Subject: Electric actuators for the tray lines – technical part of our tender

Dear design office,

We run the sorting centres of a national postal service. Our tray lines have small air cylinders that push, stop and clamp trays, and we want to shut the compressors down. We need a compact electric rod-type actuator in their place, 3,000 a year.

The stroke is 25 mm. The rod must push with a rated 100 N and 150 N at peak, both at low speed, and reach 180 mm/s unloaded. It moves up to 10 kg, level, on our own guide, for at most half of the time. Stops are set anywhere in the stroke; lost motion on reversing may be 0.15 mm, and the rod may turn 1° either way.

It bolts on by its front, to four M6 screws on a 28 mm square. Tools have an M6 stud and are tightened against a 14 mm spanner. The housing must take our stocked cylinder switches: the 4 mm round type, and the T-slot type (mouth 5 mm, 6.5 mm wide, 4.8 mm deep). They switch at 3 mT.

Neighbouring stations leave a section of 48 x 48 mm, supply lead excepted, and 200 mm of length with the rod in. Mass: 1.1 kg at most. The halls are dry, with some paper dust; IP40 is enough. Each station has 24 V DC at 3 A, and the drive electronics sit in our cabinet.

Staff must be able to move the rod by hand with the power off, and to change the motor while the unit stays bolted to the line. The motor must have a standard mounting face, since we tender spares separately.

Bids are ranked on price; we aim at €140 each, without electronics. We expect a bidder with CNC turning and milling, grinding and an assembly room, and with suppliers for castings, sheet metal, mouldings, extrusions, gears, springs, plating, motors and wiring.

Regards,
Procurement, Sorting Technology

The designer's answer:

**What the tray line asks of the drive**

The thrust is small and the space is tight. Bringing 10 kg to 180 mm/s in 50 ms takes 10 x 0.18 / 0.05 = 36 N, so the 150 N peak governs the steady work. The hard case is a mistake: a missed switch sends the rod into its end stop at full speed. The load then carries 0.16 J, and the motor's rotor may carry more, so I give the stops their own load path.

**Fitting it into 48 mm**

A motor beside the rod would shorten the unit, but a 40 mm housing next to a 42 mm motor is 82 mm wide. The motor therefore goes in line, and I spend length instead.

For the motor I weigh a servo against a stepper. The servo needs an encoder, and the price aim speaks against it. A 42 mm stepper (NEMA 17) has the standard face that the buyer wants for spares. The 56 mm size would give more torque, but breaks the section limit.

A screw turns this into thrust without a gearbox. A single-start screw of 1.5 mm lead would have to turn at 7,200 rpm for 180 mm/s. Four starts of 1.5 mm give a 6 mm lead and 1,800 rpm, and one full step of 1.8° is 0.03 mm. At 60% efficiency, 150 N needs 150 x 6 / (2π x 0.6) = 239 N mm; the motor gives about 450 N mm at low speed and its full 2.1 A, and 343 N mm at the 1.6 A that I set. A ball screw would waste less, but the torque is there already, so price decides for a rolled Tr8 x 6 screw in stainless steel.

The nut is 18 mm long, of acetal with 20% PTFE. Bronze would carry more, but depends more on grease, and I want no grease port. About 16 mm of full thread and the chamfered turns at both ends give 191 mm² of flank, so 100 N makes 0.52 MPa. At full speed the flanks slide at 0.71 m/s. The product is 0.37 MPa m/s, against about 0.44 for this grade. That is close, and it is why half duty matters.

**Body length, from the stroke**

The rod is hollow, 15.95 mm outside with a 9 mm bore, and slides over the 8 mm screw. The nut sits in the piston and reaches 8 mm into the rod, which saves that much piston. Inside the body I then add up: cover 12, free gaps 2 x 1, bumpers 2 x 1.5, stroke 25, piston 18. That makes 60 mm, and the adapter's 2 mm spigot makes 62 mm.

The body is an aluminium 6063 extrusion, 40 mm square. At 3,000 a year a die is worth having, since it gives all eight switch slots and the core holes for the M6 threads at once. Three faces carry T-slots and the top carries the round ones. A ring magnet on the piston should give 5.4 mT at the top slots and about 7 mT at the others, to be measured.

The rod must not turn. Two acetal keys in the piston run in 3.1 mm grooves broached in the bore. They are 3 mm wide, so the rod can turn about 0.25° each way. They also lock the nut, which the rod's end clamps in the piston.

The rod runs in a bought bush lined with bronze and PTFE, and the piston has a moulded wear band. At full stroke the bush is 22.2 mm from the band and the rod's end is 59.7 mm from it, so a side load reaches the bush 2.7 times over. The customer's guide has to take side loads.

**Keeping thrust out of the motor**

A stepper's own bearings are not made for this thrust. I put a preloaded pair of 6 x 16 x 5 mm angular contact bearings in an adapter behind the body. An M20 x 1 retainer clamps the outer rings, and a lock nut with two spacers clamps the inner ones. The pair also keeps bearing play out of the lost motion. What remains is 0.08 mm in the nut and under 0.01 mm from the keys.

For a run onto a stop I estimate up to 1.7 kN on cover or adapter, and 1.3 kN through nut, screw and bearings. The bearing pair is catalogued at 1.76 kN. A urethane bumper at each end of the piston takes the blow. The front one bears largely on the magnet, which passes the load to the piston's shoulder. The cover is screwed into the body by M25 x 1 down to a shoulder. A small set screw only stops it from turning, because more than 0.1 N m would close the bush underneath.

**Joining and changing the motor**

The adapter's M6 bolts lie on a 28 mm square and the motor's screws on a 31 mm square, so their centres are only 2.1 mm apart. The motor's threads would fall into the bolt heads. A 6 mm motor plate solves this: it goes on after the M6 bolts, with four M3 screws placed between the heads, and carries the motor's threads.

A bought Oldham coupling, 16 x 16 mm, takes up the offset of the two shafts. It is fixed to the motor first and goes in with it. The plate's 17 mm bore guides it onto the screw, and its last set screw is reached through a hole in the top of the adapter, which a rubber stopper closes. That hole serves the first assembly only, since on the line a neighbour may fill the space from which the hex key goes in. So the coupling parts at its disc, which is only pressed onto the tenons of both hubs. To change the motor, staff unplug the lead, undo two long M3 screws, which come away with the motor, and pull it off to the rear; the front hub stays on the screw. They move the rear hub and the knob to the new motor, and turn the knob until the disc slips onto its tenon. The coupling has 0.4 mm free along the axis for a shaft that stands out further. The body stays on the line.

The pressed disc has no play when new. If a slot wore by 0.05 mm, the rod would lose 2 x 0.05 / 16 x 6 / 2π = 0.006 mm.

The motor has a second shaft end, and a round knob on it moves the rod 6 mm a turn. The knob spins in service, so it is smooth and its set screw is sunk.

**Making and assembling it**

Cover, rod, rod end, piston, nut, spacers, retainer and knob are turned. The adapter is sawn from its own hollow extrusion and then milled, and the plate is milled. Keys, band and bumpers are moulded.

The screw with its bearings goes into the adapter, and the rod assembly is run onto the screw. Screw, nut, keys, band and bush get 1 g of grease for good, with the rod's bore as the store. The cover goes into the body from the front, turned by a driver through the bore, so its face stays plain. The rod and adapter follow from behind, then the plate and the motor.

The rod sweeps 5 cm³ of air a stroke. A 4 x 0.5 mm channel in the body's rear face lets it out into the switch slots and not through the bearings. A nitrile wiper keeps paper dust off the bush. The four-wire lead plugs into the motor, and no cable moves.

**Check against the tender**

- Stroke 25 mm: met, with 1 mm more before each bumper.
- Stops anywhere in the stroke: the drive stops on the cylinder switches, which slide along their slots; to be tested with them.
- 100 N and 150 N: met on torque, 239 of 450 x 1.6 / 2.1 = 343 N mm at the peak.
- 180 mm/s unloaded: 1,800 rpm, to be tested with the cabinet's drive.
- 10 kg level, half duty: 36 N is within the 100 N at low speed, but that sum leaves out the rotor and the motor's lower torque at 1,800 rpm, which have to be worked out from its rotor inertia and torque curve; nut wear is to be tested.
- Lost motion 0.15 mm: met when new, about 0.09 mm. It grows as the nut wears, and the wear test has to show how long the 0.06 mm in hand lasts.
- Rod turning 1°: met, about 0.25°.
- Front M6 square, M6 tool thread, switch slots: met, with 28 mm, 10 mm of thread, T-slots of 5, 6.5 and 4.8 mm, and 4.4 mm round slots. Switching at 3 mT: to be tested.
- 14 mm spanner: the flats are 14 mm across but only 3.5 mm long, too short for a common spanner behind a wide tool. They have to grow, unless the buyer can use a thin one.
- Section 48 x 48 mm: met, 42 mm wide and 43.4 mm high over the plug; still to be shown for the plate's new screws.
- Length 200 mm: met, 178.5 mm from rod end to knob, or 180.5 mm with a stock motor 57 mm long.
- Mass 1.1 kg: about 0.93 kg estimated, to be weighed.
- IP40: to be tested; the breather is 0.5 mm high.
- 24 V, 3 A: met. The windings take 2 x 1.6² x 1.6 = 8 W. Even 100 N at full speed would add only 30 W, which makes 1.6 A.
- Hand movement: met, by the knob; there is no brake, and a stroke takes 25 / 6 = 4.2 turns.
- Motor change on the line: no key is needed from above, and the motor with the disc is free after 10.5 mm, at 178.5 + 10.5 = 189 mm of length. But the plug lifts out to 22.4 + 4.5 = 26.9 mm above the axis, and a 48 mm section centred there ends at 24 mm. The buyer has to confirm that the lead's own way stays open for it.
- Standard motor face: missed for spares from stock. The pilot and the screw square are standard, but two of the four screw holes run right through the motor, the front shaft is only 5.8 mm long, the pilot is hollow and a rear shaft carries the knob, so spares must be ordered to match. Before release, the plate has to take a stock double-shaft motor and come off with it, on screws whose place within the 48 mm has to be worked out. The motor's solid pilot adds 2 mm of length, and its front shaft has to be cut to 5.8 + 2 = 7.8 mm and flatted, since at the usual 24 mm it could not be drawn out within the 200 mm.
- €140: not costed; all parts have to be priced at 3,000 a year before we bid. The stepper, the rolled screw and the lack of gearbox, encoder and brake serve it.

Besides the motor's special shaft, four weak spots remain. Nothing mechanical limits the force: at its full 2.1 A a stalled motor can push with up to 500 N, so the drive is to be set to 1.6 A a phase, which leaves 500 x 1.6 / 2.1 = 381 N. That force can crush a finger against a tray, so before release a fixed guard has to keep hands out of the rod's travel; its openings for the trays have to be worked out. The screw does not lock itself, so a hanging load would sink without power. The bearings have only about a third in hand over the estimated stop load, and the acetal nut and keys not much more, so a run onto the stops needs a test. The coupling is weaker still: at 60% efficiency, 1.3 kN in the nut means 1.3 x 6 / (2π x 0.6) = 2.1 N m, and it bears 1.6 N m. A stronger coupling or softer bumpers must come first.

The model doesn't yet have the changes needed before release: it still has the plate for the special motor, the 1.6 N m coupling and the short flats, and it has no guard.

design.py (build123d, millimetres) builds the pieces and their assembly, and ends with product, the parts list, where each made piece names the folder of its shop programs. Its other words: bodies: what moves as one, the first standing still; joins: how the copies of a body hold; joints: a tree, each at 0 in the pose drawn; flexible: thin and springy; couples: gears, screws, belts and cables; cables: drawn only; order: each copy with the way it comes from, and how far; show: about six seconds of the product at work; stands: false if it is held, hung or bolted down; mounted: what a wall, door or bench holds; in_place: wound, tied or threaded where it sits; carries: the load of its use; yearly: how many are made in a year; spec: the ratings, loads, sizes and flows of such a product; lead: screwed in along its way; drives: what moves each axis; tools: tool points with their payload. Part 1 of 2:

FILE: design.py
"""Electric rod actuator, size 25: a hybrid stepper turns a lead screw, whose nut drives a hollow rod.

The rod leaves toward -x. As a rule a piece is built along its own z, which points to the motor; its own y points up.
"""

import math

from build123d import *


# Travel
STROKE = 25
THRUST, PEAK_THRUST, SPEED = 100, 150, 180  # N at low speed, and mm/s without load
RUNNING_TORQUE = 343  # N mm at low speed and the set current; the peak thrust takes 240 at 60% efficiency, and a stall pushes with 381 N at most
# A run onto a bumper at full speed and payload puts up to 1.7 kN on cover or adapter, and 1.3 kN through nut, screw and bearings.
OVERTRAVEL = 1  # at each end, before a bumper meets its face

# Fits and threads
LEAD_IN = 0.5  # chamfer of bores and thread starts
EDGE = 0.3  # chamfer of small bores, spigots and outer edges
SPIGOT_PLAY = 0.03  # taken off every spigot
SPIGOT = 2  # length of the spigots of adapter, motor plate and front cap
REGISTER_DEPTH = SPIGOT + 0.3
M3, M3_PITCH, M3_CLEAR = 3, 0.5, 3.4
M6, M6_CLEAR = 6, 6.6
FINE_PITCH = 1  # of the M10, M15, M20 and M25 threads, which take thread locker, as lock nut and set screws do
TAP_LEAD = 1.5 * FINE_PITCH  # a tap goes so far past the thread that is screwed in

BODY_WIDTH, BODY_LENGTH = 40, 62
BODY_CORNER_D, CORNER_BLEND = 52, 3
BOLT_PITCH = 28
BOLT_CORE = 5  # extruded at the core size of M6
FRONT_RECESS_D, FRONT_RECESS_DEPTH = 7.5, 5.5
FRONT_THREAD_DEPTH, REAR_THREAD_DEPTH = 16.5, 16
SLOT_OFFSET, SLOT_MOUTH, SLOT_WIDTH, SLOT_DEPTH, SLOT_LIP = 4.7, 5, 6.5, 4.8, 1.2
TOP_SLOT_OFFSET, TOP_SLOT_MOUTH, TOP_SLOT_WIDTH, TOP_SLOT_DEPTH = 6.3, 3.4, 4.4, 4.5  # round slots for 4 mm cylinder switches
DIE_RADIUS = 0.35
BORE = 22
GROOVE_WIDTH, GROOVE_SPAN = 3.1, 24.6  # two grooves for the guide keys
GROOVE_MOUTH, GROOVE_MOUTH_AT = 5.5, 10.5  # countersinks that lead the keys in
VENT_WIDTH, VENT_DEPTH, VENT_END = 4, 0.5, 16  # breather in the rear face, from the far groove into the switch slots
# The cover's set screw is tightened to 0.1 N m only, in its thread locker: more would close the bush under it.
COVER_SCREW, COVER_SCREW_PITCH, COVER_SCREW_LENGTH, COVER_SCREW_AT = 4, 0.7, 8, 7

# Rod cover, bush and wiper. The cover is the forward stop: it is screwed in to a shoulder, and its M25 x 1 thread bears 20 kN.
COVER_D, COVER_LENGTH = 25, 12
COVER_MOUTH = 16.6
COVER_THREAD_LENGTH, COVER_PILOT = 4.5, 23.5
COVER_NECK_D, COVER_NECK_END = 22.5, 8.6  # the set screw locks the cover on this neck, at any angle
COVER_SLOT, COVER_SLOT_DEPTH = 3, 1.5  # for a driver that reaches through the body's bore
DOG_D, DOG_LENGTH = 2.5, 2
WIPER_D, WIPER_WIDTH, WIPER_PRESS, WIPER_SQUEEZE = 22, 3, 0.2, 0.35
BUSH_D, BUSH_LENGTH, BUSH_JOINT = 18, 8, 0.25  # wrapped bush 1608, lined with bronze and PTFE, in an H7 seat

# Rod
ROD_NOMINAL = 16
ROD_D = ROD_NOMINAL - 0.05
ROD_OUT = 4.5  # from the body's face, retracted
ROD_BORE = 9  # the core of M10 x 1
# The rod centres in the piston by a pilot. Its only stop is its end, which clamps the nut: 0.5 N m, with retaining compound.
ROD_THREAD, ROD_NECK, ROD_PILOT, ROD_RUN_OUT = 15, 7, 2, 1  # a ring thread: its three full turns in the piston bear 18 kN
ROD_SOCKET_D, ROD_SOCKET_DEPTH, ROD_SOCKET_EDGE = 11.5, 8.5, 0.2  # takes the nut's sleeve
END_D, END_HEAD, END_FLATS, END_FLAT_LENGTH = 15.8, 4, 14, 3.5
END_THREAD, END_SHANK, END_RELIEF_D, END_RELIEF = 10, 10.5, 8.6, 2
TOOL_THREAD_DEPTH, TOOL_DRILL_DEPTH = 10, 12  # M6 for the user's tool

# Piston and what it carries
PISTON_D, PISTON_LENGTH = 21.4, 18
PISTON_HUB = 0.8  # a cone holds each bumper, on the piston's hub and ahead of the rod's pilot
PISTON_BORE, PISTON_PASSAGE, PISTON_MOUTH = ROD_THREAD - FINE_PITCH, 9.5, 15.2
MAGNET_D, MAGNET_BORE, MAGNET_LENGTH = 21, 17, 3  # gives 5.4 mT in the top slots and 7 in the others; a switch needs 3
NOSE_D, NOSE_LENGTH = MAGNET_BORE - 0.1, MAGNET_LENGTH + 0.1
BUMPER_D, BUMPER, BUMPER_GRIP = 20, 1.5, 0.25
BAND_D, BAND_SEAT, BAND_WIDTH, BAND_GAP, BAND_AT = BORE - 0.2, 19.4, 2.8, 1.5, 14.3
BAND_PLAY = 0.1
KEY_WIDTH, KEY_LENGTH, KEY_FOOT, KEY_TOP, KEY_AT = 3, 6.5, 5.7, 12.1, 10.4
KEY_PRESS, KEY_END_PLAY = 0.06, 0.1  # each key is pressed through the piston's wall, down to the floor of the nut's keyway
KEY_FLAT = 0.8  # off both round ends: room in the piston's slot for the gate's vestige
KEYWAY = KEY_WIDTH - KEY_PRESS

# Screw nut: its barrel lies in the piston, its sleeve reaches into the rod
# Screw, nut, keys, band and bush take 1 g of synthetic lithium-soap grease at assembly, and the rod's bore holds the store.
# Rated thrust puts 0.5 MPa on the flanks: 0.37 MPa m/s at full speed, of 0.44 that the nut bears. Duty: 50% at most.
NUT_D, NUT_BARREL, NUT_SLEEVE_D, NUT_SLEEVE = PISTON_BORE - 0.1, 10, ROD_SOCKET_D - 0.2, 8
NUT_LENGTH = NUT_SLEEVE + NUT_BARREL

# Rolled lead screw Tr8 x 6 (P1.5), four starts, right hand; the journal lies under the thread's root
SCREW_D, SCREW_ROOT, PITCH, STARTS, FLANK = 8, 6.2, 1.5, 4, 15
LEAD = PITCH * STARTS
PITCH_D = SCREW_D - PITCH / 2
NUT_MINOR, NUT_MAJOR, BACKLASH = 6.5, 8.3, 0.08
THREAD_CHAMFER = 1  # on the screw's tip and both mouths of the nut, past the root of the thread
UNDERCUT_D, UNDERCUT = 5.7, 0.4
STUB_D, SHAFT_FLAT = 5, 0.5

# Fixed bearing of the screw: a matched pair of angular contact bearings, face to face, which bears 1.76 kN either way
BEARING_BORE, BEARING_D, BEARING_WIDTH, BEARING_SPLIT = 6, 16, 5, 9.4
JOURNAL_D, BEARING_SEAT = BEARING_BORE - 0.004, BEARING_D + 0.01  # h5 and H7: the rings slide on, and are clamped
BALL_RADIUS, RACEWAY = 1, 0.2
SHOULDER, SHOULDER_BORE = 1.5, 13.5
SPACER_D, SPACER_BORE, SPACER = 8.5, 6.1, 1
LOCK_NUT, LOCK_NUT_FLATS, LOCK_PITCH = 3, 10, 0.75
RETAINER_THREAD, RETAINER_LENGTH, RETAINER_NOSE_D, RETAINER_NOSE = 20, 6, 15.8, 2
RETAINER_RECESS_D, RETAINER_RECESS, RETAINER_SLOT = 17, 2, 3

# Adapter and motor plate
ADAPTER_LENGTH = 25
POCKET_RADIUS, POCKET_DEPTH = 5.5, 8.5  # corner pockets for the bolt heads
ACCESS_D, ACCESS_AT = 6, 18.5  # way to the set screw of the screw's hub
ACCESS_THROAT, ACCESS_STEP, STOPPER_LENGTH, STOPPER_RIB = 5, 6, 5.5, 0.3  # a sunk rubber stopper closes it
BOLT_LENGTH = 30
PLATE = 6
PLATE_BORE = 17  # guides the coupling onto the screw
PLATE_SCREWS = (31, 9)  # spacing across and up
PLATE_HOLES = [(sx * PLATE_SCREWS[0] / 2, sy * PLATE_SCREWS[1] / 2) for sx, sy in ((1, 1), (-1, 1), (-1, -1), (1, -1))]
PLATE_SCREW_LENGTH, PLATE_RECESS_D, PLATE_RECESS, PLATE_THREAD_DEPTH = 8, 6, 3.3, 7

# Oldham coupling with blind bores, sold with its disc pressed on both hubs; it takes up the offset of the two shafts
# It bottoms on the motor's shaft and goes in with the motor. The screw's hub finds its own place, and is locked last from above.
# For a change of motor it is pulled apart at the disc: the screw's hub stays on, and no key is needed from above.
COUPLING_D, COUPLING_LENGTH, HUB_LENGTH, HUB_BORE_DEPTH = 16, 16, 5.8, 5.3
COUPLING_FLOAT = 0.5  # room along the axis: to the motor's face, and from the screw's end to the floor of its bore
TENON_WIDTH, TENON_HEIGHT, TENON_GRIP = 4, 1.8, 0.02
DISC, DISC_BORE, DISC_RADIUS = 4, 6.5, 0.3
MOTOR_FLATS = -90  # the tenons cross, so the flats of the motor's shaft lie a quarter turn from the screw's
COUPLING_SCREW_AT, COUPLING_SCREW_LENGTH = 3.1, 5

# Motor, bought complete: NEMA 17, pilot 22 x 2; of four M3 screws on a 31 mm square, two tie it together and two hold it to the plate
MOTOR_WIDTH, MOTOR_CORNER_D, MOTOR_PITCH, PILOT_D = 42, 53, 31, 22
FRONT_CAP, STACK, REAR_CAP, DRAFT = 7, 40, 10, 2
HEAD_POCKET_RADIUS, HEAD_POCKET_DEPTH = 4, 1.5
NOTCH_WIDTH, NOTCH_FLOOR = 21, 18.5  # way of the terminal board through the rear cap
BOARD_ROOM_FLOOR, BOARD_ROOM_DEPTH = 13, 8.5  # leaves 1.9 behind the board for its solder joints
PILOT_BORE = 17
TIE_SCREW_LENGTH, MOUNT_SCREW_LENGTH = 55, 60
SUPPLY_VOLTS, PHASE_AMPS, PHASE_OHMS = 24, 1.6, 1.6  # the motor bears 2.1 A; the drive is set lower, to limit the push of a stall
STATOR_BORE, AIR_GAP, ROTOR_LENGTH = 26, 0.1, 35
SHAFT_D, SHAFT_END_D, SHAFT_REAR = STUB_D, STUB_D - SPIGOT_PLAY, 16

# The motor's terminal board and socket, and the lead; heights are taken from the motor's axis
BOARD_WIDTH, BOARD_LOW, BOARD_TOP, BOARD, BOARD_AT = 19, 14, 21.7, 1, 6.6
LEDGE_WIDTH, LEDGE_LOW, LEDGE = NOTCH_WIDTH - 1, 18, 3.4
CHEEK_WIDTH, CHEEK_PITCH = 4, 15.2
SOCKET_WIDTH, SOCKET_DEPTH, SOCKET_THICK, SOCKET_LOW = 9.8, 6.1, 2, 15.1  # Molex Pico-Lock 504050, 4 ways
PLUG_WIDTH, PLUG_DEPTH, PLUG_THICK, PLUG_HEAD, PLUG_KEY, PLUG_GRIP = 7.5, 4.5, 1.3, 1.2, 0.6, 0.04
WIRE_D, WIRE_PITCH = 1.1, 1.5
SLEEVE_D, SLEEVE_LOW, SLEEVE_LENGTH, SLEEVE_BACK, SLEEVE_LEAN = 6.5, 29.5, 10, 3.5, 8  # the lead runs on to the controller

# Knob
KNOB_D, KNOB_HEAD, KNOB_CHAMFER = 16, 12, 0.8
KNOB_HUB_D, KNOB_HUB, KNOB_GAP, KNOB_SCREW_AT, KNOB_SCREW_LENGTH = 13, 10, 2, 5, 4
KNOB_BORE_DEPTH = SHAFT_REAR - KNOB_GAP + 1.5

# Stations along x, from the body's front face, with the rod retracted
AXIS_HEIGHT = MOTOR_WIDTH / 2
X_ROD = END_HEAD - ROD_OUT
X_PISTON = COVER_LENGTH + OVERTRAVEL + STROKE + BUMPER
X_NUT = X_PISTON + ROD_NECK - NUT_SLEEVE
X_SCREW = X_NUT - STROKE - OVERTRAVEL - LEAD_IN
X_BEARING = BODY_LENGTH - SPIGOT + SHOULDER
X_SPACER = X_BEARING + 2 * BEARING_WIDTH
X_STUB = X_SPACER + SPACER + LOCK_NUT + EDGE
X_PLATE = BODY_LENGTH + ADAPTER_LENGTH
X_MOTOR = X_PLATE + PLATE
X_COUPLING = X_MOTOR - COUPLING_FLOAT - COUPLING_LENGTH
X_SCREW_END = X_COUPLING + HUB_BORE_DEPTH - COUPLING_FLOAT
X_STACK = X_MOTOR + FRONT_CAP
X_REAR_CAP = X_STACK + STACK
X_MOTOR_END = X_REAR_CAP + REAR_CAP
X_SHAFT = X_COUPLING + COUPLING_LENGTH - HUB_BORE_DEPTH
X_KNOB = X_MOTOR_END + KNOB_GAP
X_BOARD = X_REAR_CAP + BOARD_AT

# Sizes that follow from the stations
ROD_TUBE = X_PISTON - X_ROD
ROD_TAP_DEPTH = END_SHANK + 2 * FINE_PITCH
ROD_THREAD_AT = ROD_PILOT + LEAD_IN
MOUTH_DEPTH = ROD_THREAD_AT + ROD_RUN_OUT
BARB_ROOT = PISTON_MOUTH - SPIGOT_PLAY  # and the rod's pilot
PISTON_THREAD_DEPTH = ROD_NECK + TAP_LEAD
COVER_TAP_DEPTH = COVER_THREAD_LENGTH + TAP_LEAD
COVER_CORE_DEPTH = COVER_TAP_DEPTH + 1.5 * FINE_PITCH
THREAD_LENGTH = X_BEARING - SPACER - X_SCREW
NUT_PHASE = (X_SCREW + PITCH / 2 - X_NUT) % PITCH
RETAINER_AT = X_SPACER - BODY_LENGTH
CHAMBER_AT = RETAINER_AT + RETAINER_LENGTH
SEAT_END = RETAINER_AT - 1
ADAPTER_THREAD_END = SEAT_END + 1.5 * FINE_PITCH
PLATE_DRILL_DEPTH = PLATE_THREAD_DEPTH + 3 * M3_PITCH
SHAFT_LENGTH = X_MOTOR_END + SHAFT_REAR - X_SHAFT
KNOB_FLAT = SHAFT_REAR - KNOB_GAP - 1

ON_BASE = (Align.CENTER, Align.CENTER, Align.MIN)
CUT = Mode.SUBTRACT


def cylinder(d, z0, z1, mode=Mode.ADD):
    """A round feature from z0 to z1, on the axis or at each open location."""
    with Locations((0, 0, z0)):
        Cylinder(d / 2, z1 - z0, align=ON_BASE, mode=mode)


def drill_point(d, z, way=1):
    """The 118 degree cone under a drilled hole whose full diameter ends at z."""
    with Locations(Location((0, 0, z), (0 if way > 0 else 180, 0, 0))):
        Cone(d / 2, 0, 0.3 * d, align=ON_BASE, mode=CUT)


def top_hole(d, z, inner, outer):
    """A radial hole from above, between two radii."""
    with Locations(Location((0, inner, z), (-90, 0, 0))):
        Cylinder(d / 2, outer - inner, align=ON_BASE, mode=CUT)


def rims(builder, *circles):
    """The circular edges given as (diameter, z)."""
    round_edges = builder.edges().filter_by(GeomType.CIRCLE)
    return [e for e in round_edges for d, z in circles if abs(e.radius - d / 2) < 1e-4 and abs(e.arc_center.Z - z) < 1e-4]


def square(pitch):
    """The corners of a bolt square; the first two and the last two lie on a diagonal."""
    return [(sx * pitch / 2, sy * pitch / 2) for sx, sy in ((1, 1), (-1, -1), (-1, 1), (1, -1))]


def outline(width, corner_d):
    """A square whose corners are cut by a circle and blended."""
    with BuildSketch() as shape:
        Rectangle(width, width)
        Circle(corner_d / 2, mode=Mode.INTERSECT)
        fillet(shape.vertices(), CORNER_BLEND)
    return shape.sketch


def corner_pockets(pitch, radius):
    """Four pockets round the screws of a bolt square, open to the corners."""
    with BuildSketch() as pockets:
        with Locations(*square(pitch + 2 * radius)):
            RectangleRounded(4 * radius, 4 * radius, radius)
    return pockets.sketch


def body_section():
    """The extruded section, without its bore."""
    face = BODY_WIDTH / 2
    with BuildSketch() as section:
        add(outline(BODY_WIDTH, BODY_CORNER_D))
        with PolarLocations(0, 3, start_angle=90, angular_range=270):
            with Locations((-SLOT_OFFSET, face), (SLOT_OFFSET, face)):
                Rectangle(SLOT_MOUTH, SLOT_DEPTH, mode=CUT)
                with Locations((0, -(SLOT_DEPTH + SLOT_LIP) / 2)):
                    Rectangle(SLOT_WIDTH, SLOT_DEPTH - SLOT_LIP, mode=CUT)
        with Locations((-TOP_SLOT_OFFSET, face), (TOP_SLOT_OFFSET, face)):
            Rectangle(TOP_SLOT_MOUTH, TOP_SLOT_DEPTH, mode=CUT)
            with Locations((0, TOP_SLOT_WIDTH / 2 - TOP_SLOT_DEPTH - 0.1)):
                Circle(TOP_SLOT_WIDTH / 2, mode=CUT)
        in_slots = [v for v in section.vertices() if min(abs(v.X), abs(v.Y)) < SLOT_OFFSET + SLOT_WIDTH]
        fillet([v for v in in_slots if v.Y < face - SLOT_DEPTH or abs(v.Y - face) < 1e-6], DIE_RADIUS)
        with Locations(*square(BOLT_PITCH)):
            Circle(BOLT_CORE / 2, mode=CUT)
    return section.sketch


def make_body():
    with BuildPart() as body:
        extrude(body_section(), amount=BODY_LENGTH)
        cylinder(BORE, 0, BODY_LENGTH, CUT)
        cylinder(COVER_PILOT, 0, COVER_LENGTH, CUT)
        cylinder(COVER_D - FINE_PITCH, 0, COVER_CORE_DEPTH, CUT)
        cylinder(COVER_D, 0, COVER_TAP_DEPTH, CUT)
        with Locations(*square(BOLT_PITCH)):
            cylinder(FRONT_RECESS_D, 0, FRONT_RECESS_DEPTH, CUT)
            cylinder(M6, 0, FRONT_THREAD_DEPTH, CUT)
            cylinder(M6, BODY_LENGTH - REAR_THREAD_DEPTH, BODY_LENGTH, CUT)
        chamfer(rims(body, (COVER_D, 0), (FRONT_RECESS_D, 0), (M6, BODY_LENGTH)), EDGE)
        chamfer(rims(body, (BORE, BODY_LENGTH)), LEAD_IN)
        with Locations((0, 0, BODY_LENGTH - GROOVE_MOUTH / 2)), PolarLocations(GROOVE_MOUTH_AT, 2):
            Cone(0, GROOVE_MOUTH / 2, GROOVE_MOUTH / 2, align=ON_BASE, mode=CUT)
        Box(GROOVE_SPAN, GROOVE_WIDTH, BODY_LENGTH, align=ON_BASE, mode=CUT)
        with BuildSketch(Plane.XY.offset(BODY_LENGTH)), Locations((VENT_END / 2, 0)):
            SlotCenterToCenter(VENT_END, VENT_WIDTH)
        extrude(amount=-VENT_DEPTH, mode=CUT)
        top_hole(COVER_SCREW, COVER_SCREW_AT, BORE / 2, BODY_WIDTH / 2)
    return body.part


def make_rod_cover():
    pilot, seat = COVER_PILOT - SPIGOT_PLAY, COVER_LENGTH - BUSH_LENGTH
    with BuildPart() as cover:
        cylinder(COVER_D, 0, COVER_THREAD_LENGTH)
        cylinder(COVER_NECK_D, COVER_THREAD_LENGTH, COVER_NECK_END)
        cylinder(pilot, COVER_NECK_END, COVER_LENGTH)
        cylinder(COVER_MOUTH, 0, seat, CUT)
        cylinder(WIPER_D, 0, WIPER_WIDTH, CUT)
        cylinder(BUSH_D, seat, COVER_LENGTH, CUT)
        chamfer(rims(cover, (pilot, COVER_LENGTH), (WIPER_D, 0), (BUSH_D, COVER_LENGTH)), EDGE)
        chamfer(rims(cover, (COVER_D, 0), (COVER_D, COVER_THREAD_LENGTH)), LEAD_IN)
        with Locations((0, 0, COVER_LENGTH - COVER_SLOT_DEPTH)):
            Box(COVER_SLOT, COVER_D, COVER_SLOT_DEPTH, align=ON_BASE, mode=CUT)
    return cover.part


def make_rod_bush():
    """As pressed in; its joint lies at the side, away from the load."""
    with BuildPart() as bush:
        cylinder(BUSH_D, 0, BUSH_LENGTH)
        cylinder(ROD_NOMINAL, 0, BUSH_LENGTH, CUT)
        chamfer(bush.edges().filter_by(GeomType.CIRCLE), EDGE)
        Box(BUSH_D, BUSH_JOINT, BUSH_LENGTH, align=(Align.MIN, Align.CENTER, Align.MIN), mode=CUT)
    return bush.part


def make_wiper():
    # Case and lip as one section
    lip, heel, back = ROD_D / 2 - WIPER_SQUEEZE, COVER_MOUTH / 2, (WIPER_D + WIPER_PRESS) / 2
    with BuildPart() as wiper:
        with BuildSketch(Plane.XZ):
            Polygon((back, 0), (back, WIPER_WIDTH), (heel, WIPER_WIDTH), (heel, 1.5), (lip, 0.5), (lip, 0.2), (heel, 0), align=None)
        revolve(axis=Axis.Z)
    return wiper.part


def barb(z, way=1, grip=0.0, mode=Mode.ADD):
    """The cone of a bumper's seat, which widens from its root at z."""
    with Locations(Location((0, 0, z), (0 if way > 0 else 180, 0, 0))):
        Cone((BARB_ROOT - grip) / 2, (ROD_D - grip) / 2, PISTON_HUB, align=ON_BASE, mode=mode)


def make_rod():
    length = ROD_TUBE + ROD_NECK
    with BuildPart() as rod:
        cylinder(ROD_D, 0, ROD_TUBE - PISTON_HUB)
        barb(ROD_TUBE, -1)
        cylinder(BARB_ROOT, ROD_TUBE, ROD_TUBE + ROD_PILOT)
        with Locations((0, 0, ROD_TUBE + ROD_PILOT)):
            Cone(BARB_ROOT / 2, ROD_THREAD / 2, LEAD_IN, align=ON_BASE)
        cylinder(ROD_THREAD, ROD_TUBE + ROD_THREAD_AT, length)
        cylinder(ROD_BORE, 0, length, CUT)
        cylinder(END_THREAD, 0, ROD_TAP_DEPTH, CUT)
        cylinder(ROD_SOCKET_D, length - ROD_SOCKET_DEPTH, length, CUT)
        chamfer(rims(rod, (ROD_D, 0), (END_THREAD, 0)), EDGE)
        chamfer(rims(rod, (ROD_THREAD, length)), LEAD_IN)
        chamfer(rims(rod, (ROD_SOCKET_D, length)), ROD_SOCKET_EDGE)
    return rod.part


def make_rod_end():
    length = END_HEAD + END_SHANK
    with BuildPart() as end:
        cylinder(END_D, 0, END_HEAD)
        cylinder(END_RELIEF_D, END_HEAD, END_HEAD + END_RELIEF)
        cylinder(END_THREAD, END_HEAD + END_RELIEF, length)
        cylinder(M6, 0, TOOL_THREAD_DEPTH, CUT)
        cylinder(BOLT_CORE, 0, TOOL_DRILL_DEPTH, CUT)
        drill_point(BOLT_CORE, TOOL_DRILL_DEPTH)
        chamfer(rims(end, (END_D, 0), (END_THREAD, length)), LEAD_IN)
        chamfer(rims(end, (M6, 0)), EDGE)
        with PolarLocations(END_FLATS / 2, 2):
            Box(END_D, END_D, END_FLAT_LENGTH, align=(Align.MIN, Align.CENTER, Align.MIN), mode=CUT)
    return end.part


def make_piston():
    length = PISTON_LENGTH + PISTON_HUB
    with BuildPart() as piston:
        cylinder(NOSE_D, 0, NOSE_LENGTH)
        cylinder(PISTON_D, NOSE_LENGTH, PISTON_LENGTH)
        barb(PISTON_LENGTH)
        with BuildSketch(Plane.XY.offset(BAND_AT - BAND_PLAY)):
            Circle(PISTON_D)
            Circle(BAND_SEAT / 2, mode=CUT)
        extrude(amount=BAND_WIDTH + 2 * BAND_PLAY, mode=CUT)
        cylinder(PISTON_PASSAGE, 0, length, CUT)
        cylinder(PISTON_BORE, 0, ROD_NECK + NUT_BARREL, CUT)
        cylinder(ROD_THREAD, 0, PISTON_THREAD_DEPTH, CUT)
        cylinder(PISTON_MOUTH, 0, MOUTH_DEPTH, CUT)
        chamfer(rims(piston, (NOSE_D, 0), (PISTON_D, NOSE_LENGTH), (PISTON_D, PISTON_LENGTH)), EDGE)
        chamfer(rims(piston, (PISTON_MOUTH, 0)), EDGE / 2)
        with BuildSketch(Plane.YZ):
            with Locations((0, KEY_AT)):
                SlotOverall(KEY_LENGTH + KEY_END_PLAY, KEYWAY, rotation=90)
        extrude(amount=PISTON_D, both=True, mode=CUT)
    return piston.part


def make_guide_key():
    """Tight in the nut's keyway and the piston's slot, it slides in the body's groove; its own y points outward."""
    with BuildPart() as key:
        with BuildSketch(Plane.XZ):
            SlotOverall(KEY_LENGTH, KEY_WIDTH)
            Rectangle(KEY_LENGTH - 2 * KEY_FLAT, KEY_LENGTH, mode=Mode.INTERSECT)
        extrude(amount=KEY_FOOT - KEY_TOP)
        chamfer(key.edges().group_by(Axis.Y)[0] + key.edges().group_by(Axis.Y)[-1], EDGE / 2)
    return key.part


def make_wear_band():
    with BuildPart() as band:
        cylinder(BAND_D, 0, BAND_WIDTH)
        cylinder(BAND_SEAT, 0, BAND_WIDTH, CUT)
        Box(BAND_GAP, BAND_D, BAND_WIDTH, align=(Align.CENTER, Align.MIN, Align.MIN), mode=CUT)
    return band.part


def ring(outside, bore, length):
    with BuildPart() as plain:
        cylinder(outside, 0, length)
        cylinder(bore, 0, length, CUT)
    return plain.part


def make_bumper():
    with BuildPart() as bumper:
        cylinder(BUMPER_D, 0, BUMPER)
        barb(0, grip=BUMPER_GRIP, mode=CUT)
        cylinder(ROD_D - BUMPER_GRIP, PISTON_HUB, BUMPER, CUT)
    return bumper.part


def make_piston_magnet():
    with BuildPart() as magnet:
        add(ring(MAGNET_D, MAGNET_BORE, MAGNET_LENGTH))
        chamfer(magnet.edges().filter_by(GeomType.CIRCLE), 0.2)
    return magnet.part


def groove_width(d, play=0.0):
    """The width of a trapezoidal thread's groove at diameter d: in the screw, or with play in the nut."""
    return PITCH / 2 + play + (PITCH_D - d if play else d - PITCH_D) * math.tan(math.radians(FLANK))


def thread_turn(root, mouth, play=0.0):
    """One turn of one groove, from its root out past its mouth."""
    with BuildPart() as turn:
        with BuildLine() as path:
            Helix(LEAD, LEAD, PITCH_D / 2)
        with BuildSketch(Plane.XZ):
            corners = [(d / 2, side * groove_width(d, play) / 2) for d, side in ((root, -1), (mouth, -1), (mouth, 1), (root, 1))]
            Polygon(*corners, align=None)
        sweep(path=path.line, is_frenet=True)
    return turn.part


def make_screw_nut():
    groove = thread_turn(NUT_MAJOR, NUT_MINOR - 0.4, BACKLASH)
    with BuildPart() as nut:
        cylinder(NUT_SLEEVE_D, 0, NUT_SLEEVE)
        cylinder(NUT_D, NUT_SLEEVE, NUT_LENGTH)
        cylinder(NUT_MINOR, 0, NUT_LENGTH, CUT)
        chamfer(rims(nut, (NUT_SLEEVE_D, 0), (NUT_D, NUT_LENGTH)), EDGE)
        chamfer(rims(nut, (NUT_MINOR, 0), (NUT_MINOR, NUT_LENGTH)), THREAD_CHAMFER)
        with PolarLocations(KEY_FOOT, 2):
            Box(NUT_D, KEYWAY, NUT_LENGTH, align=(Align.MIN, Align.CENTER, Align.MIN), mode=CUT)
        for k in range(-STARTS - 1, math.ceil(NUT_LENGTH / PITCH) + 1):
            add(Pos(0, 0, NUT_PHASE + k * PITCH) * groove, mode=CUT)
    return nut.part


def make_lead_screw():
    """Rolled bar, with one end turned down: bearing journal, the lock nut's thread, and a flatted stub for the coupling."""
    lock, stub, length = (x - X_SCREW for x in (X_SPACER, X_STUB, X_SCREW_END))
    groove = thread_turn(SCREW_ROOT, SCREW_D + 0.4)
    with BuildPart() as screw:
        cylinder(SCREW_D, 0, THREAD_LENGTH)
        chamfer(rims(screw, (SCREW_D, 0)), THREAD_CHAMFER)
        for k in range(-STARTS, math.ceil(THREAD_LENGTH / PITCH) + 1):
            add(Pos(0, 0, k * PITCH) * groove, mode=CUT)
        cylinder(UNDERCUT_D, THREAD_LENGTH, THREAD_LENGTH + UNDERCUT)
        cylinder(JOURNAL_D, THREAD_LENGTH + UNDERCUT, lock)
        cylinder(M6, lock, stub)
        cylinder(SHAFT_END_D, stub, length)
        chamfer(rims(screw, (M6, stub)), EDGE)
        chamfer(rims(screw, (SHAFT_END_D, length)), LEAD_IN)
        with Locations((0, STUB_D / 2 - SHAFT_FLAT, stub + LEAD_IN)):
            Box(STUB_D, STUB_D, length - stub, align=(Align.CENTER, Align.MIN, Align.MIN), mode=CUT)
    return screw.part


def make_screw_bearing_outer():
    # Outer ring and seals, with the row of balls as one bead
    with BuildPart() as race:
        cylinder(BEARING_D, 0, BEARING_WIDTH)
        chamfer(race.edges().filter_by(GeomType.CIRCLE), EDGE)
        cylinder(BEARING_SPLIT + 0.5, 0, BEARING_WIDTH, CUT)
        with Locations((0, 0, BEARING_WIDTH / 2)):
            Torus(BEARING_SPLIT / 2 + BALL_RADIUS - RACEWAY, BALL_RADIUS)
    return race.part


def make_screw_bearing_inner():
    """With its raceway."""
    with BuildPart() as race:
        cylinder(BEARING_SPLIT, 0, BEARING_WIDTH)
        cylinder(BEARING_BORE, 0, BEARING_WIDTH, CUT)
        chamfer(rims(race, (BEARING_BORE, 0), (BEARING_BORE, BEARING_WIDTH)), 0.2)
        with Locations((0, 0, BEARING_WIDTH / 2)):
            Torus(BEARING_SPLIT / 2 + BALL_RADIUS - RACEWAY, BALL_RADIUS + 0.02, mode=CUT)
    return race.part


def make_bearing_spacer():
    return ring(SPACER_D, SPACER_BORE, SPACER)


def make_lock_nut():
    with BuildPart() as nut:
        with BuildSketch():
            RegularPolygon(LOCK_NUT_FLATS / 2, 6, major_radius=False)
            Circle(M6 / 2, mode=CUT)
        extrude(amount=LOCK_NUT)
    return nut.part


def make_retainer():
    with BuildPart() as retainer:
        cylinder(RETAINER_NOSE_D, 0, RETAINER_NOSE)
        cylinder(RETAINER_THREAD, RETAINER_NOSE, RETAINER_LENGTH)
        cylinder(SHOULDER_BORE, 0, RETAINER_LENGTH, CUT)
        cylinder(RETAINER_RECESS_D, RETAINER_LENGTH - RETAINER_RECESS, RETAINER_LENGTH, CUT)
        chamfer(rims(retainer, (RETAINER_THREAD, RETAINER_NOSE), (RETAINER_THREAD, RETAINER_LENGTH)), LEAD_IN)
        with Locations((0, 0, RETAINER_LENGTH - RETAINER_RECESS)):
            Box(2 * RETAINER_THREAD, RETAINER_SLOT, RETAINER_RECESS, align=ON_BASE, mode=CUT)
    return retainer.part


def make_adapter():
    spigot = BORE - SPIGOT_PLAY
    with BuildPart() as adapter:
        extrude(outline(BODY_WIDTH, BODY_CORNER_D), amount=ADAPTER_LENGTH)
        cylinder(spigot, -SPIGOT, 0)
        extrude(Pos(0, 0, ADAPTER_LENGTH) * corner_pockets(BOLT_PITCH, POCKET_RADIUS), amount=-POCKET_DEPTH, mode=CUT)
        cylinder(SHOULDER_BORE, -SPIGOT, ADAPTER_LENGTH, CUT)
        cylinder(BEARING_SEAT, SHOULDER - SPIGOT, ADAPTER_LENGTH, CUT)
        cylinder(RETAINER_THREAD - FINE_PITCH, SEAT_END, ADAPTER_LENGTH, CUT)
        cylinder(RETAINER_THREAD, ADAPTER_THREAD_END, ADAPTER_LENGTH, CUT)
        cylinder(PILOT_D, CHAMBER_AT, ADAPTER_LENGTH, CUT)
        chamfer(rims(adapter, (spigot, -SPIGOT), (BEARING_SEAT, SEAT_END), (PILOT_D, ADAPTER_LENGTH)), EDGE)
        with Locations(*square(BOLT_PITCH)):
            cylinder(M6_CLEAR, 0, ADAPTER_LENGTH, CUT)
        with Locations(*PLATE_HOLES):
            cylinder(M3, ADAPTER_LENGTH - PLATE_THREAD_DEPTH, ADAPTER_LENGTH, CUT)
            cylinder(M3 - M3_PITCH, ADAPTER_LENGTH - PLATE_DRILL_DEPTH, ADAPTER_LENGTH, CUT)
            drill_point(M3 - M3_PITCH, ADAPTER_LENGTH - PLATE_DRILL_DEPTH, -1)
        top_hole(ACCESS_THROAT, ACCESS_AT, 0, BODY_WIDTH / 2)
        top_hole(ACCESS_D, ACCESS_AT, BODY_WIDTH / 2 - ACCESS_STEP, BODY_WIDTH / 2)
    return adapter.part


def make_stopper():
    """With two ribs, and a blind hole to pull it out by."""
    with BuildPart() as stopper:
        cylinder(ACCESS_D - 0.1, 0, STOPPER_LENGTH)
        with Locations((0, 0, STOPPER_LENGTH / 3), (0, 0, 2 * STOPPER_LENGTH / 3)):
            Torus(ACCESS_D / 2 - STOPPER_RIB, 2 * STOPPER_RIB)
        cylinder(2, 1.5, STOPPER_LENGTH, CUT)
    return stopper.part


def make_motor_plate():
    spigot = PILOT_D - SPIGOT_PLAY
    with BuildPart() as plate:
        extrude(outline(MOTOR_WIDTH, MOTOR_CORNER_D), amount=PLATE)
        chamfer(plate.edges().group_by(Axis.Z)[0], EDGE)
        cylinder(spigot, -SPIGOT, 0)
        cylinder(PLATE_BORE, -SPIGOT, PLATE, CUT)
        cylinder(PILOT_D, PLATE - REGISTER_DEPTH, PLATE, CUT)
        chamfer(rims(plate, (spigot, -SPIGOT), (PILOT_D, PLATE)), EDGE)
        chamfer(rims(plate, (PLATE_BORE, PLATE - REGISTER_DEPTH)), LEAD_IN)
        with Locations(*PLATE_HOLES):
            cylinder(M3_CLEAR, 0, PLATE, CUT)
            cylinder(PLATE_RECESS_D, PLATE - PLATE_RECESS, PLATE, CUT)
        with Locations(*square(MOTOR_PITCH)[:2]):
            cylinder(M3, 0, PLATE, CUT)
    return plate.part


def make_coupling_hub():
    length = HUB_LENGTH + TENON_HEIGHT
    with BuildPart() as hub:
        cylinder(COUPLING_D, 0, length)
        with Locations((0, 0, HUB_LENGTH)), PolarLocations(TENON_WIDTH / 2, 2):
            Box(COUPLING_D, COUPLING_D + 1, TENON_HEIGHT, align=(Align.MIN, Align.CENTER, Align.MIN), mode=CUT)
        chamfer(hub.edges().filter_by(Axis.Y).group_by(Axis.Z)[-1], EDGE)
        cylinder(STUB_D, 0, HUB_BORE_DEPTH, CUT)
        chamfer(rims(hub, (COUPLING_D, 0), (STUB_D, 0)), EDGE)
        top_hole(M3, COUPLING_SCREW_AT, 0, COUPLING_D)
    return hub.part


def make_coupling_disc():
    slot = TENON_WIDTH - TENON_GRIP
    with BuildPart() as disc:
        add(ring(COUPLING_D, DISC_BORE, DISC))
        for plane, z in ((Plane.XZ, 0), (Plane.YZ, DISC)):
            with BuildSketch(plane), Locations((0, z)):
                RectangleRounded(slot, 2 * TENON_HEIGHT, DISC_RADIUS)
            extrude(amount=COUPLING_D, both=True, mode=CUT)
    return disc.part


def board_notch(floor):
    with BuildSketch() as notch:
        with Locations((0, floor)):
            RectangleRounded(NOTCH_WIDTH, MOTOR_WIDTH, 2, align=(Align.CENTER, Align.MIN))
    return notch.sketch


def make_front_cap():
    """Its own z points to the rod; the hollow of its pilot takes the end of the coupling."""
    pilot = PILOT_D - SPIGOT_PLAY
    with BuildPart() as cap:
        extrude(outline(MOTOR_WIDTH, MOTOR_CORNER_D), amount=FRONT_CAP, taper=DRAFT)
        cylinder(pilot, FRONT_CAP, FRONT_CAP + SPIGOT)
        cylinder(PILOT_BORE, FRONT_CAP, FRONT_CAP + SPIGOT, CUT)
        cylinder(SHAFT_D + 2 * AIR_GAP, 0, FRONT_CAP, CUT)
        chamfer(rims(cap, (pilot, FRONT_CAP + SPIGOT)), EDGE)
        with Locations(*square(MOTOR_PITCH)[:2]):
            cylinder(M3, 0, FRONT_CAP, CUT)
        with Locations(*square(MOTOR_PITCH)[2:]):
            cylinder(M3_CLEAR, 0, FRONT_CAP, CUT)
    return cap.part


def make_rear_cap():
    with BuildPart() as cap:
        extrude(outline(MOTOR_WIDTH, MOTOR_CORNER_D), amount=REAR_CAP, taper=DRAFT)
        extrude(board_notch(BOARD_ROOM_FLOOR), amount=BOARD_ROOM_DEPTH, mode=CUT)
        extrude(board_notch(NOTCH_FLOOR), amount=REAR_CAP, mode=CUT)
        extrude(Pos(0, 0, REAR_CAP) * corner_pockets(MOTOR_PITCH, HEAD_POCKET_RADIUS), amount=-HEAD_POCKET_DEPTH, mode=CUT)
        cylinder(SHAFT_D + 2 * AIR_GAP, 0, REAR_CAP, CUT)
        with Locations(*square(MOTOR_PITCH)):
            cylinder(M3_CLEAR, 0, REAR_CAP, CUT)
    return cap.part


def make_stator_stack():
    # Poles and windings as one
    with BuildPart() as stack:
        extrude(outline(MOTOR_WIDTH, MOTOR_CORNER_D), amount=STACK)
        cylinder(STATOR_BORE, 0, STACK, CUT)
        with Locations(*square(MOTOR_PITCH)):
            cylinder(M3_CLEAR, 0, STACK, CUT)
    return stack.part


def make_rear_former():
    """The ledge and two cheeks of the coil former, which close the rear cap's notch and carry the terminal board."""
    with BuildPart() as former:
        with Locations((0, LEDGE_LOW)):
            Box(LEDGE_WIDTH, MOTOR_WIDTH / 2 - LEDGE_LOW, LEDGE, align=(Align.CENTER, Align.MIN, Align.MIN))
            with GridLocations(CHEEK_PITCH, 0, 2, 1):
                Box(CHEEK_WIDTH, MOTOR_WIDTH / 2 - LEDGE_LOW, BOARD_AT - BOARD, align=(Align.CENTER, Align.MIN, Align.MIN))
    return former.part


def make_motor_shaft():
    # With the rotor as a plain drum, and without the motor's own bearings
    middle = X_STACK + STACK / 2 - X_SHAFT
    with BuildPart() as shaft:
        cylinder(SHAFT_END_D, 0, SHAFT_LENGTH)
        cylinder(STATOR_BORE - 2 * AIR_GAP, middle - ROTOR_LENGTH / 2, middle + ROTOR_LENGTH / 2)
        chamfer(rims(shaft, (SHAFT_END_D, 0), (SHAFT_END_D, SHAFT_LENGTH)), EDGE)
        for start, length in ((0, HUB_BORE_DEPTH), (SHAFT_LENGTH - KNOB_FLAT, KNOB_FLAT)):
            with Locations((0, SHAFT_D / 2 - SHAFT_FLAT, start)):
                Box(SHAFT_D, SHAFT_D, length, align=(Align.CENTER, Align.MIN, Align.MIN), mode=CUT)
    return shaft.part


def make_terminal_board():
    """Its origin lies on the motor's axis; the side with the socket faces the stator."""
    with BuildPart() as board:
        with Locations((0, BOARD_LOW)):
            Box(BOARD_WIDTH, BOARD_TOP - BOARD_LOW, BOARD, align=(Align.CENTER, Align.MIN, Align.MIN))
    return board.part


def make_socket():
    """Opens along its own +y; the rib in its mouth keys the plug."""
    with BuildPart() as socket:
        Box(SOCKET_WIDTH, SOCKET_DEPTH, SOCKET_THICK, align=(Align.CENTER, Align.MIN, Align.MIN))
        with Locations((0, SOCKET_DEPTH, SOCKET_THICK / 2)):
            Box(PLUG_WIDTH, PLUG_DEPTH, PLUG_THICK, align=(Align.CENTER, Align.MAX, Align.CENTER), mode=CUT)
        with Locations((PLUG_WIDTH / 2, SOCKET_DEPTH, SOCKET_THICK / 2)):
            Box(PLUG_KEY, PLUG_DEPTH, PLUG_THICK / 2, align=(Align.MAX, Align.MAX, Align.MIN))
    return socket.part


def make_plug():
    """Its origin is the middle of the shoulder that meets the socket."""
    with BuildPart() as plug:
        Box(PLUG_WIDTH, PLUG_DEPTH, PLUG_THICK + PLUG_GRIP, align=(Align.CENTER, Align.MAX, Align.CENTER))
        with Locations((PLUG_WIDTH / 2, 0, 0)):
            Box(PLUG_KEY, PLUG_DEPTH, PLUG_THICK, align=(Align.MAX, Align.MAX, Align.MIN), mode=CUT)
        Box(SOCKET_WIDTH, PLUG_HEAD, SOCKET_THICK - 0.2, align=(Align.CENTER, Align.MIN, Align.CENTER))
    return plug.part


def make_knob():
    length = KNOB_HUB + KNOB_HEAD
    with BuildPart() as knob:
        cylinder(KNOB_HUB_D, 0, KNOB_HUB)
        cylinder(KNOB_D, KNOB_HUB, length)
        cylinder(SHAFT_D, 0, KNOB_BORE_DEPTH, CUT)
        drill_point(SHAFT_D, KNOB_BORE_DEPTH)
        chamfer(rims(knob, (KNOB_D, length), (KNOB_D, KNOB_HUB)), KNOB_CHAMFER)
        chamfer(rims(knob, (KNOB_HUB_D, 0), (SHAFT_D, 0)), EDGE)
        top_hole(M3, KNOB_SCREW_AT, 0, KNOB_HUB_D)
    return knob.part


def hex_socket(flats, top, depth):
    with BuildSketch(Plane.XY.offset(top - depth)) as key:
        RegularPolygon(flats / 2, 6, major_radius=False)
    extrude(key.sketch, amount=depth, mode=CUT)


def cap_screw(d, length, head_d, flats):
    """ISO 4762."""
    with BuildPart() as screw:
        cylinder(d, -length, 0)
        cylinder(head_d, 0, d)
        chamfer(rims(screw, (d, -length), (head_d, d)), d / 12)
        hex_socket(flats, d, 0.55 * d)
    return screw.part


def set_screw(d, length):
    """ISO 4026."""
    with BuildPart() as screw:
        cylinder(d, -length, 0)
        chamfer(rims(screw, (d, -length)), 0.12 * d)
        hex_socket(d / 2, 0, 0.39 * length)
    return screw.part


def make_adapter_bolt():
    return cap_screw(M6, BOLT_LENGTH, 10, 5)


def make_plate_screw():
    return cap_screw(M3, PLATE_SCREW_LENGTH, 5.5, 2.5)


def make_cover_screw():
    """ISO 4028, with a long dog."""
    shoulder = DOG_LENGTH - COVER_SCREW_LENGTH
    with BuildPart() as screw:
        cylinder(COVER_SCREW, shoulder, 0)
        chamfer(rims(screw, (COVER_SCREW, shoulder)), (COVER_SCREW - DOG_D) / 2 - 0.05)
        cylinder(DOG_D, -COVER_SCREW_LENGTH, shoulder)
        chamfer(rims(screw, (DOG_D, -COVER_SCREW_LENGTH)), 0.2)
        hex_socket(COVER_SCREW / 2, 0, 2.5)
    return screw.part


def make_coupling_screw():
    return set_screw(M3, COUPLING_SCREW_LENGTH)


def make_knob_screw():
    return set_screw(M3, KNOB_SCREW_LENGTH)


def make_tie_screw():
    return cap_screw(M3, TIE_SCREW_LENGTH, 5.5, 2.5)


def make_mounting_screw():
    return cap_screw(M3, MOUNT_SCREW_LENGTH, 5.5, 2.5)


def at(x, across=0.0, up=0.0):
    """The place of a piece whose own z points to the motor."""
    return Location(Plane((x, across, AXIS_HEIGHT + up), x_dir=(0, 1, 0), z_dir=(1, 0, 0)))


def reversed_at(x, up=0.0):
    """The place of a piece whose own z points to the rod's end."""
    return at(x, up=up) * Rot(0, 180, 0)


def radial(x, radius, turn=0):
    """The place of a piece whose own z points away from the axis: upward, or turned from there."""
    return at(x) * Rot(0, 0, turn) * Pos(0, radius, 0) * Rot(-90, 0, 0)

if __name__ == "__main__":
    flat = SHAFT_D / 2 - SHAFT_FLAT
    quarter = Rot(0, 0, MOTOR_FLATS)
    key, bumper = make_guide_key(), make_bumper()
    bolt, plate_screw, tie_screw, mounting_screw = make_adapter_bolt(), make_plate_screw(), make_tie_screw(), make_mounting_screw()
    screw_bearings = (X_BEARING, X_BEARING + BEARING_WIDTH)
    hub, hub_screw = make_coupling_hub(), make_coupling_screw()
    hub_screws = ((X_COUPLING + COUPLING_SCREW_AT, 0), (X_COUPLING + COUPLING_LENGTH - COUPLING_SCREW_AT, MOTOR_FLATS))
    assembly = Compound(children=[
        at(0) * make_body(),  # Body-1
        at(0) * make_rod_cover(),  # Rod cover-1
        at(COVER_LENGTH - BUSH_LENGTH) * make_rod_bush(),  # Rod bush-1
        at(0) * make_wiper(),  # Wiper-1
        radial(COVER_SCREW_AT, COVER_NECK_D / 2 + COVER_SCREW_LENGTH) * make_cover_screw(),  # Cover set screw-1
        at(-ROD_OUT) * make_rod_end(),  # Rod end-1
        at(X_ROD) * make_rod(),  # Rod-1
        at(X_PISTON) * make_piston(),  # Piston-1
        at(X_NUT) * make_screw_nut(),  # Screw nut-1
        at(X_PISTON + NOSE_LENGTH - MAGNET_LENGTH) * make_piston_magnet(),  # Piston magnet-1
        at(X_PISTON + BAND_AT) * make_wear_band(),  # Wear band-1
        *[at(X_PISTON + KEY_AT) * Rot(0, 0, a) * Pos(0, KEY_FOOT, 0) * Rot(0, 90, 0) * key for a in (-90, 90)],  # Guide key
        reversed_at(X_PISTON) * bumper,  # Bumper-1
        at(X_PISTON + PISTON_LENGTH) * bumper,  # Bumper-2
        at(X_SCREW) * make_lead_screw(),  # Lead screw-1
        *[at(x) * make_screw_bearing_outer() for x in screw_bearings],  # Screw bearing outer ring
        *[at(x) * make_screw_bearing_inner() for x in screw_bearings],  # Screw bearing inner ring
        *[at(x) * make_bearing_spacer() for x in (X_BEARING - SPACER, X_SPACER)],  # Bearing spacer
        at(X_SPACER + SPACER) * make_lock_nut(),  # Lock nut-1
        at(X_SPACER) * make_retainer(),  # Bearing retainer-1
        at(BODY_LENGTH) * make_adapter(),  # Adapter-1
        radial(BODY_LENGTH + ACCESS_AT, BODY_WIDTH / 2 - ACCESS_STEP) * make_stopper(),  # Stopper-1
        *[at(X_PLATE - POCKET_DEPTH, *p) * bolt for p in square(BOLT_PITCH)],  # Adapter bolt
        at(X_PLATE) * make_motor_plate(),  # Motor plate-1
        *[at(X_MOTOR - PLATE_RECESS, *p) * plate_screw for p in PLATE_HOLES],  # Plate screw
        at(X_COUPLING) * hub,  # Coupling hub-1
        at(X_COUPLING + (COUPLING_LENGTH - DISC) / 2) * make_coupling_disc(),  # Coupling disc-1
        at(X_COUPLING + COUPLING_LENGTH) * quarter * Rot(0, 180, 0) * hub,  # Coupling hub-2
        *[radial(x, flat + COUPLING_SCREW_LENGTH, turn) * hub_screw for x, turn in hub_screws],  # Coupling set screw
        reversed_at(X_STACK) * make_front_cap(),  # Front cap-1
        at(X_STACK) * make_stator_stack(),  # Stator stack-1
        at(X_REAR_CAP) * make_rear_former(),  # Rear coil former-1
        at(X_SHAFT) * quarter * make_motor_shaft(),  # Motor shaft-1
        at(X_REAR_CAP) * make_rear_cap(),  # Rear cap-1
        *[at(X_MOTOR_END - HEAD_POCKET_DEPTH, *p) * tie_screw for p in square(MOTOR_PITCH)[2:]],  # Tie screw
        *[at(X_MOTOR_END - HEAD_POCKET_DEPTH, *p) * mounting_screw for p in square(MOTOR_PITCH)[:2]],  # Motor mounting screw
        reversed_at(X_BOARD) * make_terminal_board(),  # Terminal board-1
        reversed_at(X_BOARD - BOARD, SOCKET_LOW) * make_socket(),  # Motor socket-1
        reversed_at(X_BOARD - BOARD - SOCKET_THICK / 2, SOCKET_LOW + SOCKET_DEPTH) * make_plug(),  # Motor plug-1
        at(X_KNOB) * quarter * make_knob(),  # Knob-1
        radial(X_KNOB + KNOB_SCREW_AT, flat + KNOB_SCREW_LENGTH, MOTOR_FLATS) * make_knob_screw(),  # Knob set screw-1
    ])


def copies(piece, count):
    return [f"{piece}-{k + 1}" for k in range(count)]


def thread(male, d, pitch, z0, z1):
    return {"male": male, "d": d, "pitch": pitch, "from": [0, 0, z0], "to": [0, 0, z1]}


X_PLUG = X_BOARD - BOARD - SOCKET_THICK / 2
SLEEVE_WAY = Vector(math.sin(math.radians(SLEEVE_LEAN)), 0, math.cos(math.radians(SLEEVE_LEAN)))
SLEEVE_MOUTH = Vector(X_PLUG + SLEEVE_BACK, 0, AXIS_HEIGHT + SLEEVE_LOW)


def cable(d, finish, *stations):
    return {"d": d, "finish": finish, "through": [["housing", *station] for station in stations]}


def lead_wire(way, colour):
    """One of the four motor wires, from its contact in the plug up into the sleeve."""
    across = (1.5 - way) * WIRE_PITCH
    contact = (X_PLUG, across, AXIS_HEIGHT + SOCKET_LOW + SOCKET_DEPTH + PLUG_HEAD)
    in_sleeve = SLEEVE_MOUTH + Vector((way % 2 - 0.5) * WIRE_D, math.copysign(WIRE_D / 2, across), 0)
    return cable(WIRE_D, f"{colour} plastic", (contact, (0.3, 0, 1)), (in_sleeve, SLEEVE_WAY))


MOTOR = "NEMA stepper motor 17, 42 x 57, double D shaft 5, two through holes, 4-way socket, 1.8 deg, 0.65 N m, 2.1 A and 1.6 ohm a phase, for a 24 V driver"
MOTOR_PARTS = ["Front cap-1", "Stator stack-1", "Rear cap-1", *copies("Tie screw", 2), "Rear coil former-1", "Terminal board-1", "Motor socket-1", "Motor shaft-1"]
COUPLING = "Oldham coupling 16 x 16, blind bores 5 and 5, press-fit disc that pulls off, 1.6 N m"
COUPLING_PARTS = [*copies("Coupling hub", 2), "Coupling disc-1"]
BEARING = "angular contact ball bearing AC6-16, 6 x 16 x 5, sealed, of a preloaded DF pair, 1.76 kN axial"
FROM_FRONT, FROM_REAR, FROM_ABOVE, FROM_SIDE = [-1, 0, 0], [1, 0, 0], [0, 0, 1], [0, 1, 0]

product = {
    "name": "Electric rod actuator, size 25, 25 mm stroke",
    "yearly": 3000,
    "pieces": {
        "Body": {"folder": "body", "material": "aluminium 6063-T6", "finish": "aluminium",
                 "threads": [thread(False, COVER_D, FINE_PITCH, 0, COVER_TAP_DEPTH)]},
        "Rod cover": {"folder": "rod_cover", "material": "aluminium 6061-T6", "finish": "black anodised",
                      "threads": [thread(True, COVER_D, FINE_PITCH, 0, COVER_THREAD_LENGTH)]},
        "Rod bush": {"bought": "wrapped composite bush 16 x 18 x 8", "material": "mild steel strip with sintered bronze and PTFE lining", "finish": "tin-plated steel", "grams": 3.2},
        "Wiper": {"bought": "sealing ring G 16 x 22 x 3, NBR, as rod wiper", "material": "rubber NBR", "finish": "black rubber", "grams": 1.3},
        "Cover set screw": {"bought": "set screw with dog point ISO 4028 M4 x 8, 45H", "material": "steel", "finish": "blackened steel", "grams": 0.5,
                            "threads": [thread(True, COVER_SCREW, COVER_SCREW_PITCH, 0, DOG_LENGTH - COVER_SCREW_LENGTH)]},
        "Rod end": {"folder": "rod_end", "material": "stainless steel 303", "finish": "stainless steel",
                    "threads": [thread(True, END_THREAD, FINE_PITCH, END_HEAD + END_RELIEF, END_HEAD + END_SHANK)]},
        "Rod": {"folder": "rod", "material": "stainless steel 303", "finish": "chrome",
                "threads": [thread(False, END_THREAD, FINE_PITCH, 0, ROD_TAP_DEPTH),
                            thread(True, ROD_THREAD, FINE_PITCH, ROD_TUBE + ROD_THREAD_AT, ROD_TUBE + ROD_NECK)]},
        "Piston": {"folder": "piston", "material": "aluminium 6061-T6", "finish": "aluminium",
                   "threads": [thread(False, ROD_THREAD, FINE_PITCH, MOUTH_DEPTH, PISTON_THREAD_DEPTH)]},
        # Bearing grade, with 20% PTFE
        "Screw nut": {"folder": "screw_nut", "material": "acetal (POM)", "finish": "white plastic"},
        "Piston magnet": {"bought": "ring magnet 21 x 17 x 3, bonded neodymium, Br 0.65 T, epoxy-coated, magnetised along", "material": "bonded neodymium magnet",
                          "finish": "dark grey plastic", "grams": 2.1},
        "Wear band": {"folder": "wear_band", "material": "acetal (POM)", "finish": "black plastic", "flexible": True},
        "Guide key": {"folder": "guide_key", "material": "acetal (POM)", "finish": "white plastic"},
        "Bumper": {"folder": "bumper", "material": "TPU", "finish": "#d9a441 plastic"},
        "Lead screw": {"bought": "rolled lead screw Tr8 x 6 (P1.5), four starts, stainless, with a machined end for a 6 mm fixed bearing",
                       "material": "stainless steel 303", "finish": "stainless steel", "grams": 19,
                       "threads": [thread(True, M6, LOCK_PITCH, X_SPACER - X_SCREW, X_STUB - X_SCREW)]},
        "Screw bearing outer ring": {"bought": BEARING, "material": "bearing steel 100Cr6", "finish": "steel", "grams": 3.2},
        "Screw bearing inner ring": {"bought": BEARING, "material": "bearing steel 100Cr6", "finish": "steel", "grams": 1.5},
        "Bearing spacer": {"folder": "bearing_spacer", "material": "stainless steel 303", "finish": "stainless steel"},
        "Lock nut": {"bought": "ISO4035 M6x0.75"},
        "Bearing retainer": {"folder": "retainer", "material": "free-cutting steel 11SMnPb30", "finish": "blackened steel",
                             "threads": [thread(True, RETAINER_THREAD, FINE_PITCH, RETAINER_NOSE, RETAINER_LENGTH)]},
        "Adapter": {"folder": "adapter", "material": "aluminium 6061-T6", "finish": "aluminium",
                    "threads": [thread(False, RETAINER_THREAD, FINE_PITCH, ADAPTER_THREAD_END, CHAMBER_AT)]},
        "Stopper": {"bought": "ribbed blanking stopper for a 6 mm hole, NBR", "material": "rubber NBR", "finish": "black rubber", "grams": 0.2},
        "Adapter bolt": {"bought": "ISO4762 M6x30", "finish": "stainless steel"},
        "Motor plate": {"folder": "motor_plate", "material": "aluminium 6061-T6", "finish": "aluminium"},
        "Plate screw": {"bought": "ISO4762 M3x8"},
        "Coupling hub": {"bought": COUPLING, "material": "aluminium 7075-T6", "finish": "aluminium", "grams": 3.2,
                         "threads": [{"male": False, "d": M3, "pitch": M3_PITCH, "from": [0, COUPLING_D / 2, COUPLING_SCREW_AT], "to": [0, STUB_D / 2 - SHAFT_FLAT, COUPLING_SCREW_AT]}]},
        "Coupling disc": {"bought": COUPLING, "material": "acetal (POM)", "finish": "black plastic", "grams": 0.7},
        "Coupling set screw": {"bought": "ISO4026 M3x5", "finish": "blackened steel"},
        "Front cap": {"bought": MOTOR, "material": "aluminium A380", "finish": "aluminium", "grams": 28},
        "Stator stack": {"bought": MOTOR, "material": "electrical steel M400-50A", "finish": "black paint", "grams": 281},
        "Rear coil former": {"bought": MOTOR, "material": "PA6-GF30", "finish": "white plastic", "grams": 0.4},
        "Motor shaft": {"bought": MOTOR, "material": "stainless steel 303", "finish": "stainless steel", "grams": 138},
        "Rear cap": {"bought": MOTOR, "material": "aluminium A380", "finish": "aluminium", "grams": 33},
        "Tie screw": {"bought": MOTOR, "material": "steel", "finish": "blackened steel", "grams": 3.2},
        "Terminal board": {"bought": MOTOR, "material": "FR4", "finish": "green", "grams": 0.3},
        "Motor socket": {"bought": MOTOR, "material": "PA6", "finish": "white plastic", "grams": 0.2},
        "Motor mounting screw": {"bought": "ISO4762 M3x60", "finish": "blackened steel"},
        "Motor plug": {"bought": "keyed plug Molex Pico-Lock 504051-0401, 4 ways, 3 A, on a sleeved lead of AWG 24", "material": "PA6", "finish": "white plastic", "grams": 0.2},
        "Knob": {"folder": "knob", "material": "aluminium 6061-T6", "finish": "aluminium"},
        "Knob set screw": {"bought": "ISO4026 M3x4", "finish": "blackened steel"},
    },
    "bodies": {
        "housing": ["Body-1"],
        "rod": ["Rod-1", "Rod end-1", "Piston-1", "Screw nut-1", "Piston magnet-1", "Wear band-1", *copies("Guide key", 2), *copies("Bumper", 2)],
        # The coupling's disc slides a few hundredths on its tenons as it turns
        "spindle": ["Lead screw-1", *copies("Screw bearing inner ring", 2), *copies("Bearing spacer", 2), "Lock nut-1",
                    *COUPLING_PARTS, *copies("Coupling set screw", 2), "Motor shaft-1", "Knob-1", "Knob set screw-1"],
    },
    "joins": [
        ["Rod bush-1", "Rod cover-1", "press"],
        ["Bumper-1", "Rod-1", "press"],
        ["Bumper-2", "Piston-1", "snap"],
        ["Wiper-1", "Rod cover-1", "press"],
        ["Stopper-1", "Adapter-1", "press"],
        ["Piston magnet-1", "Piston-1", "glue"],
        *[[key, "Piston-1", "press"] for key in copies("Guide key", 2)],
        ["Motor plug-1", "Motor socket-1", "press"],
    ],
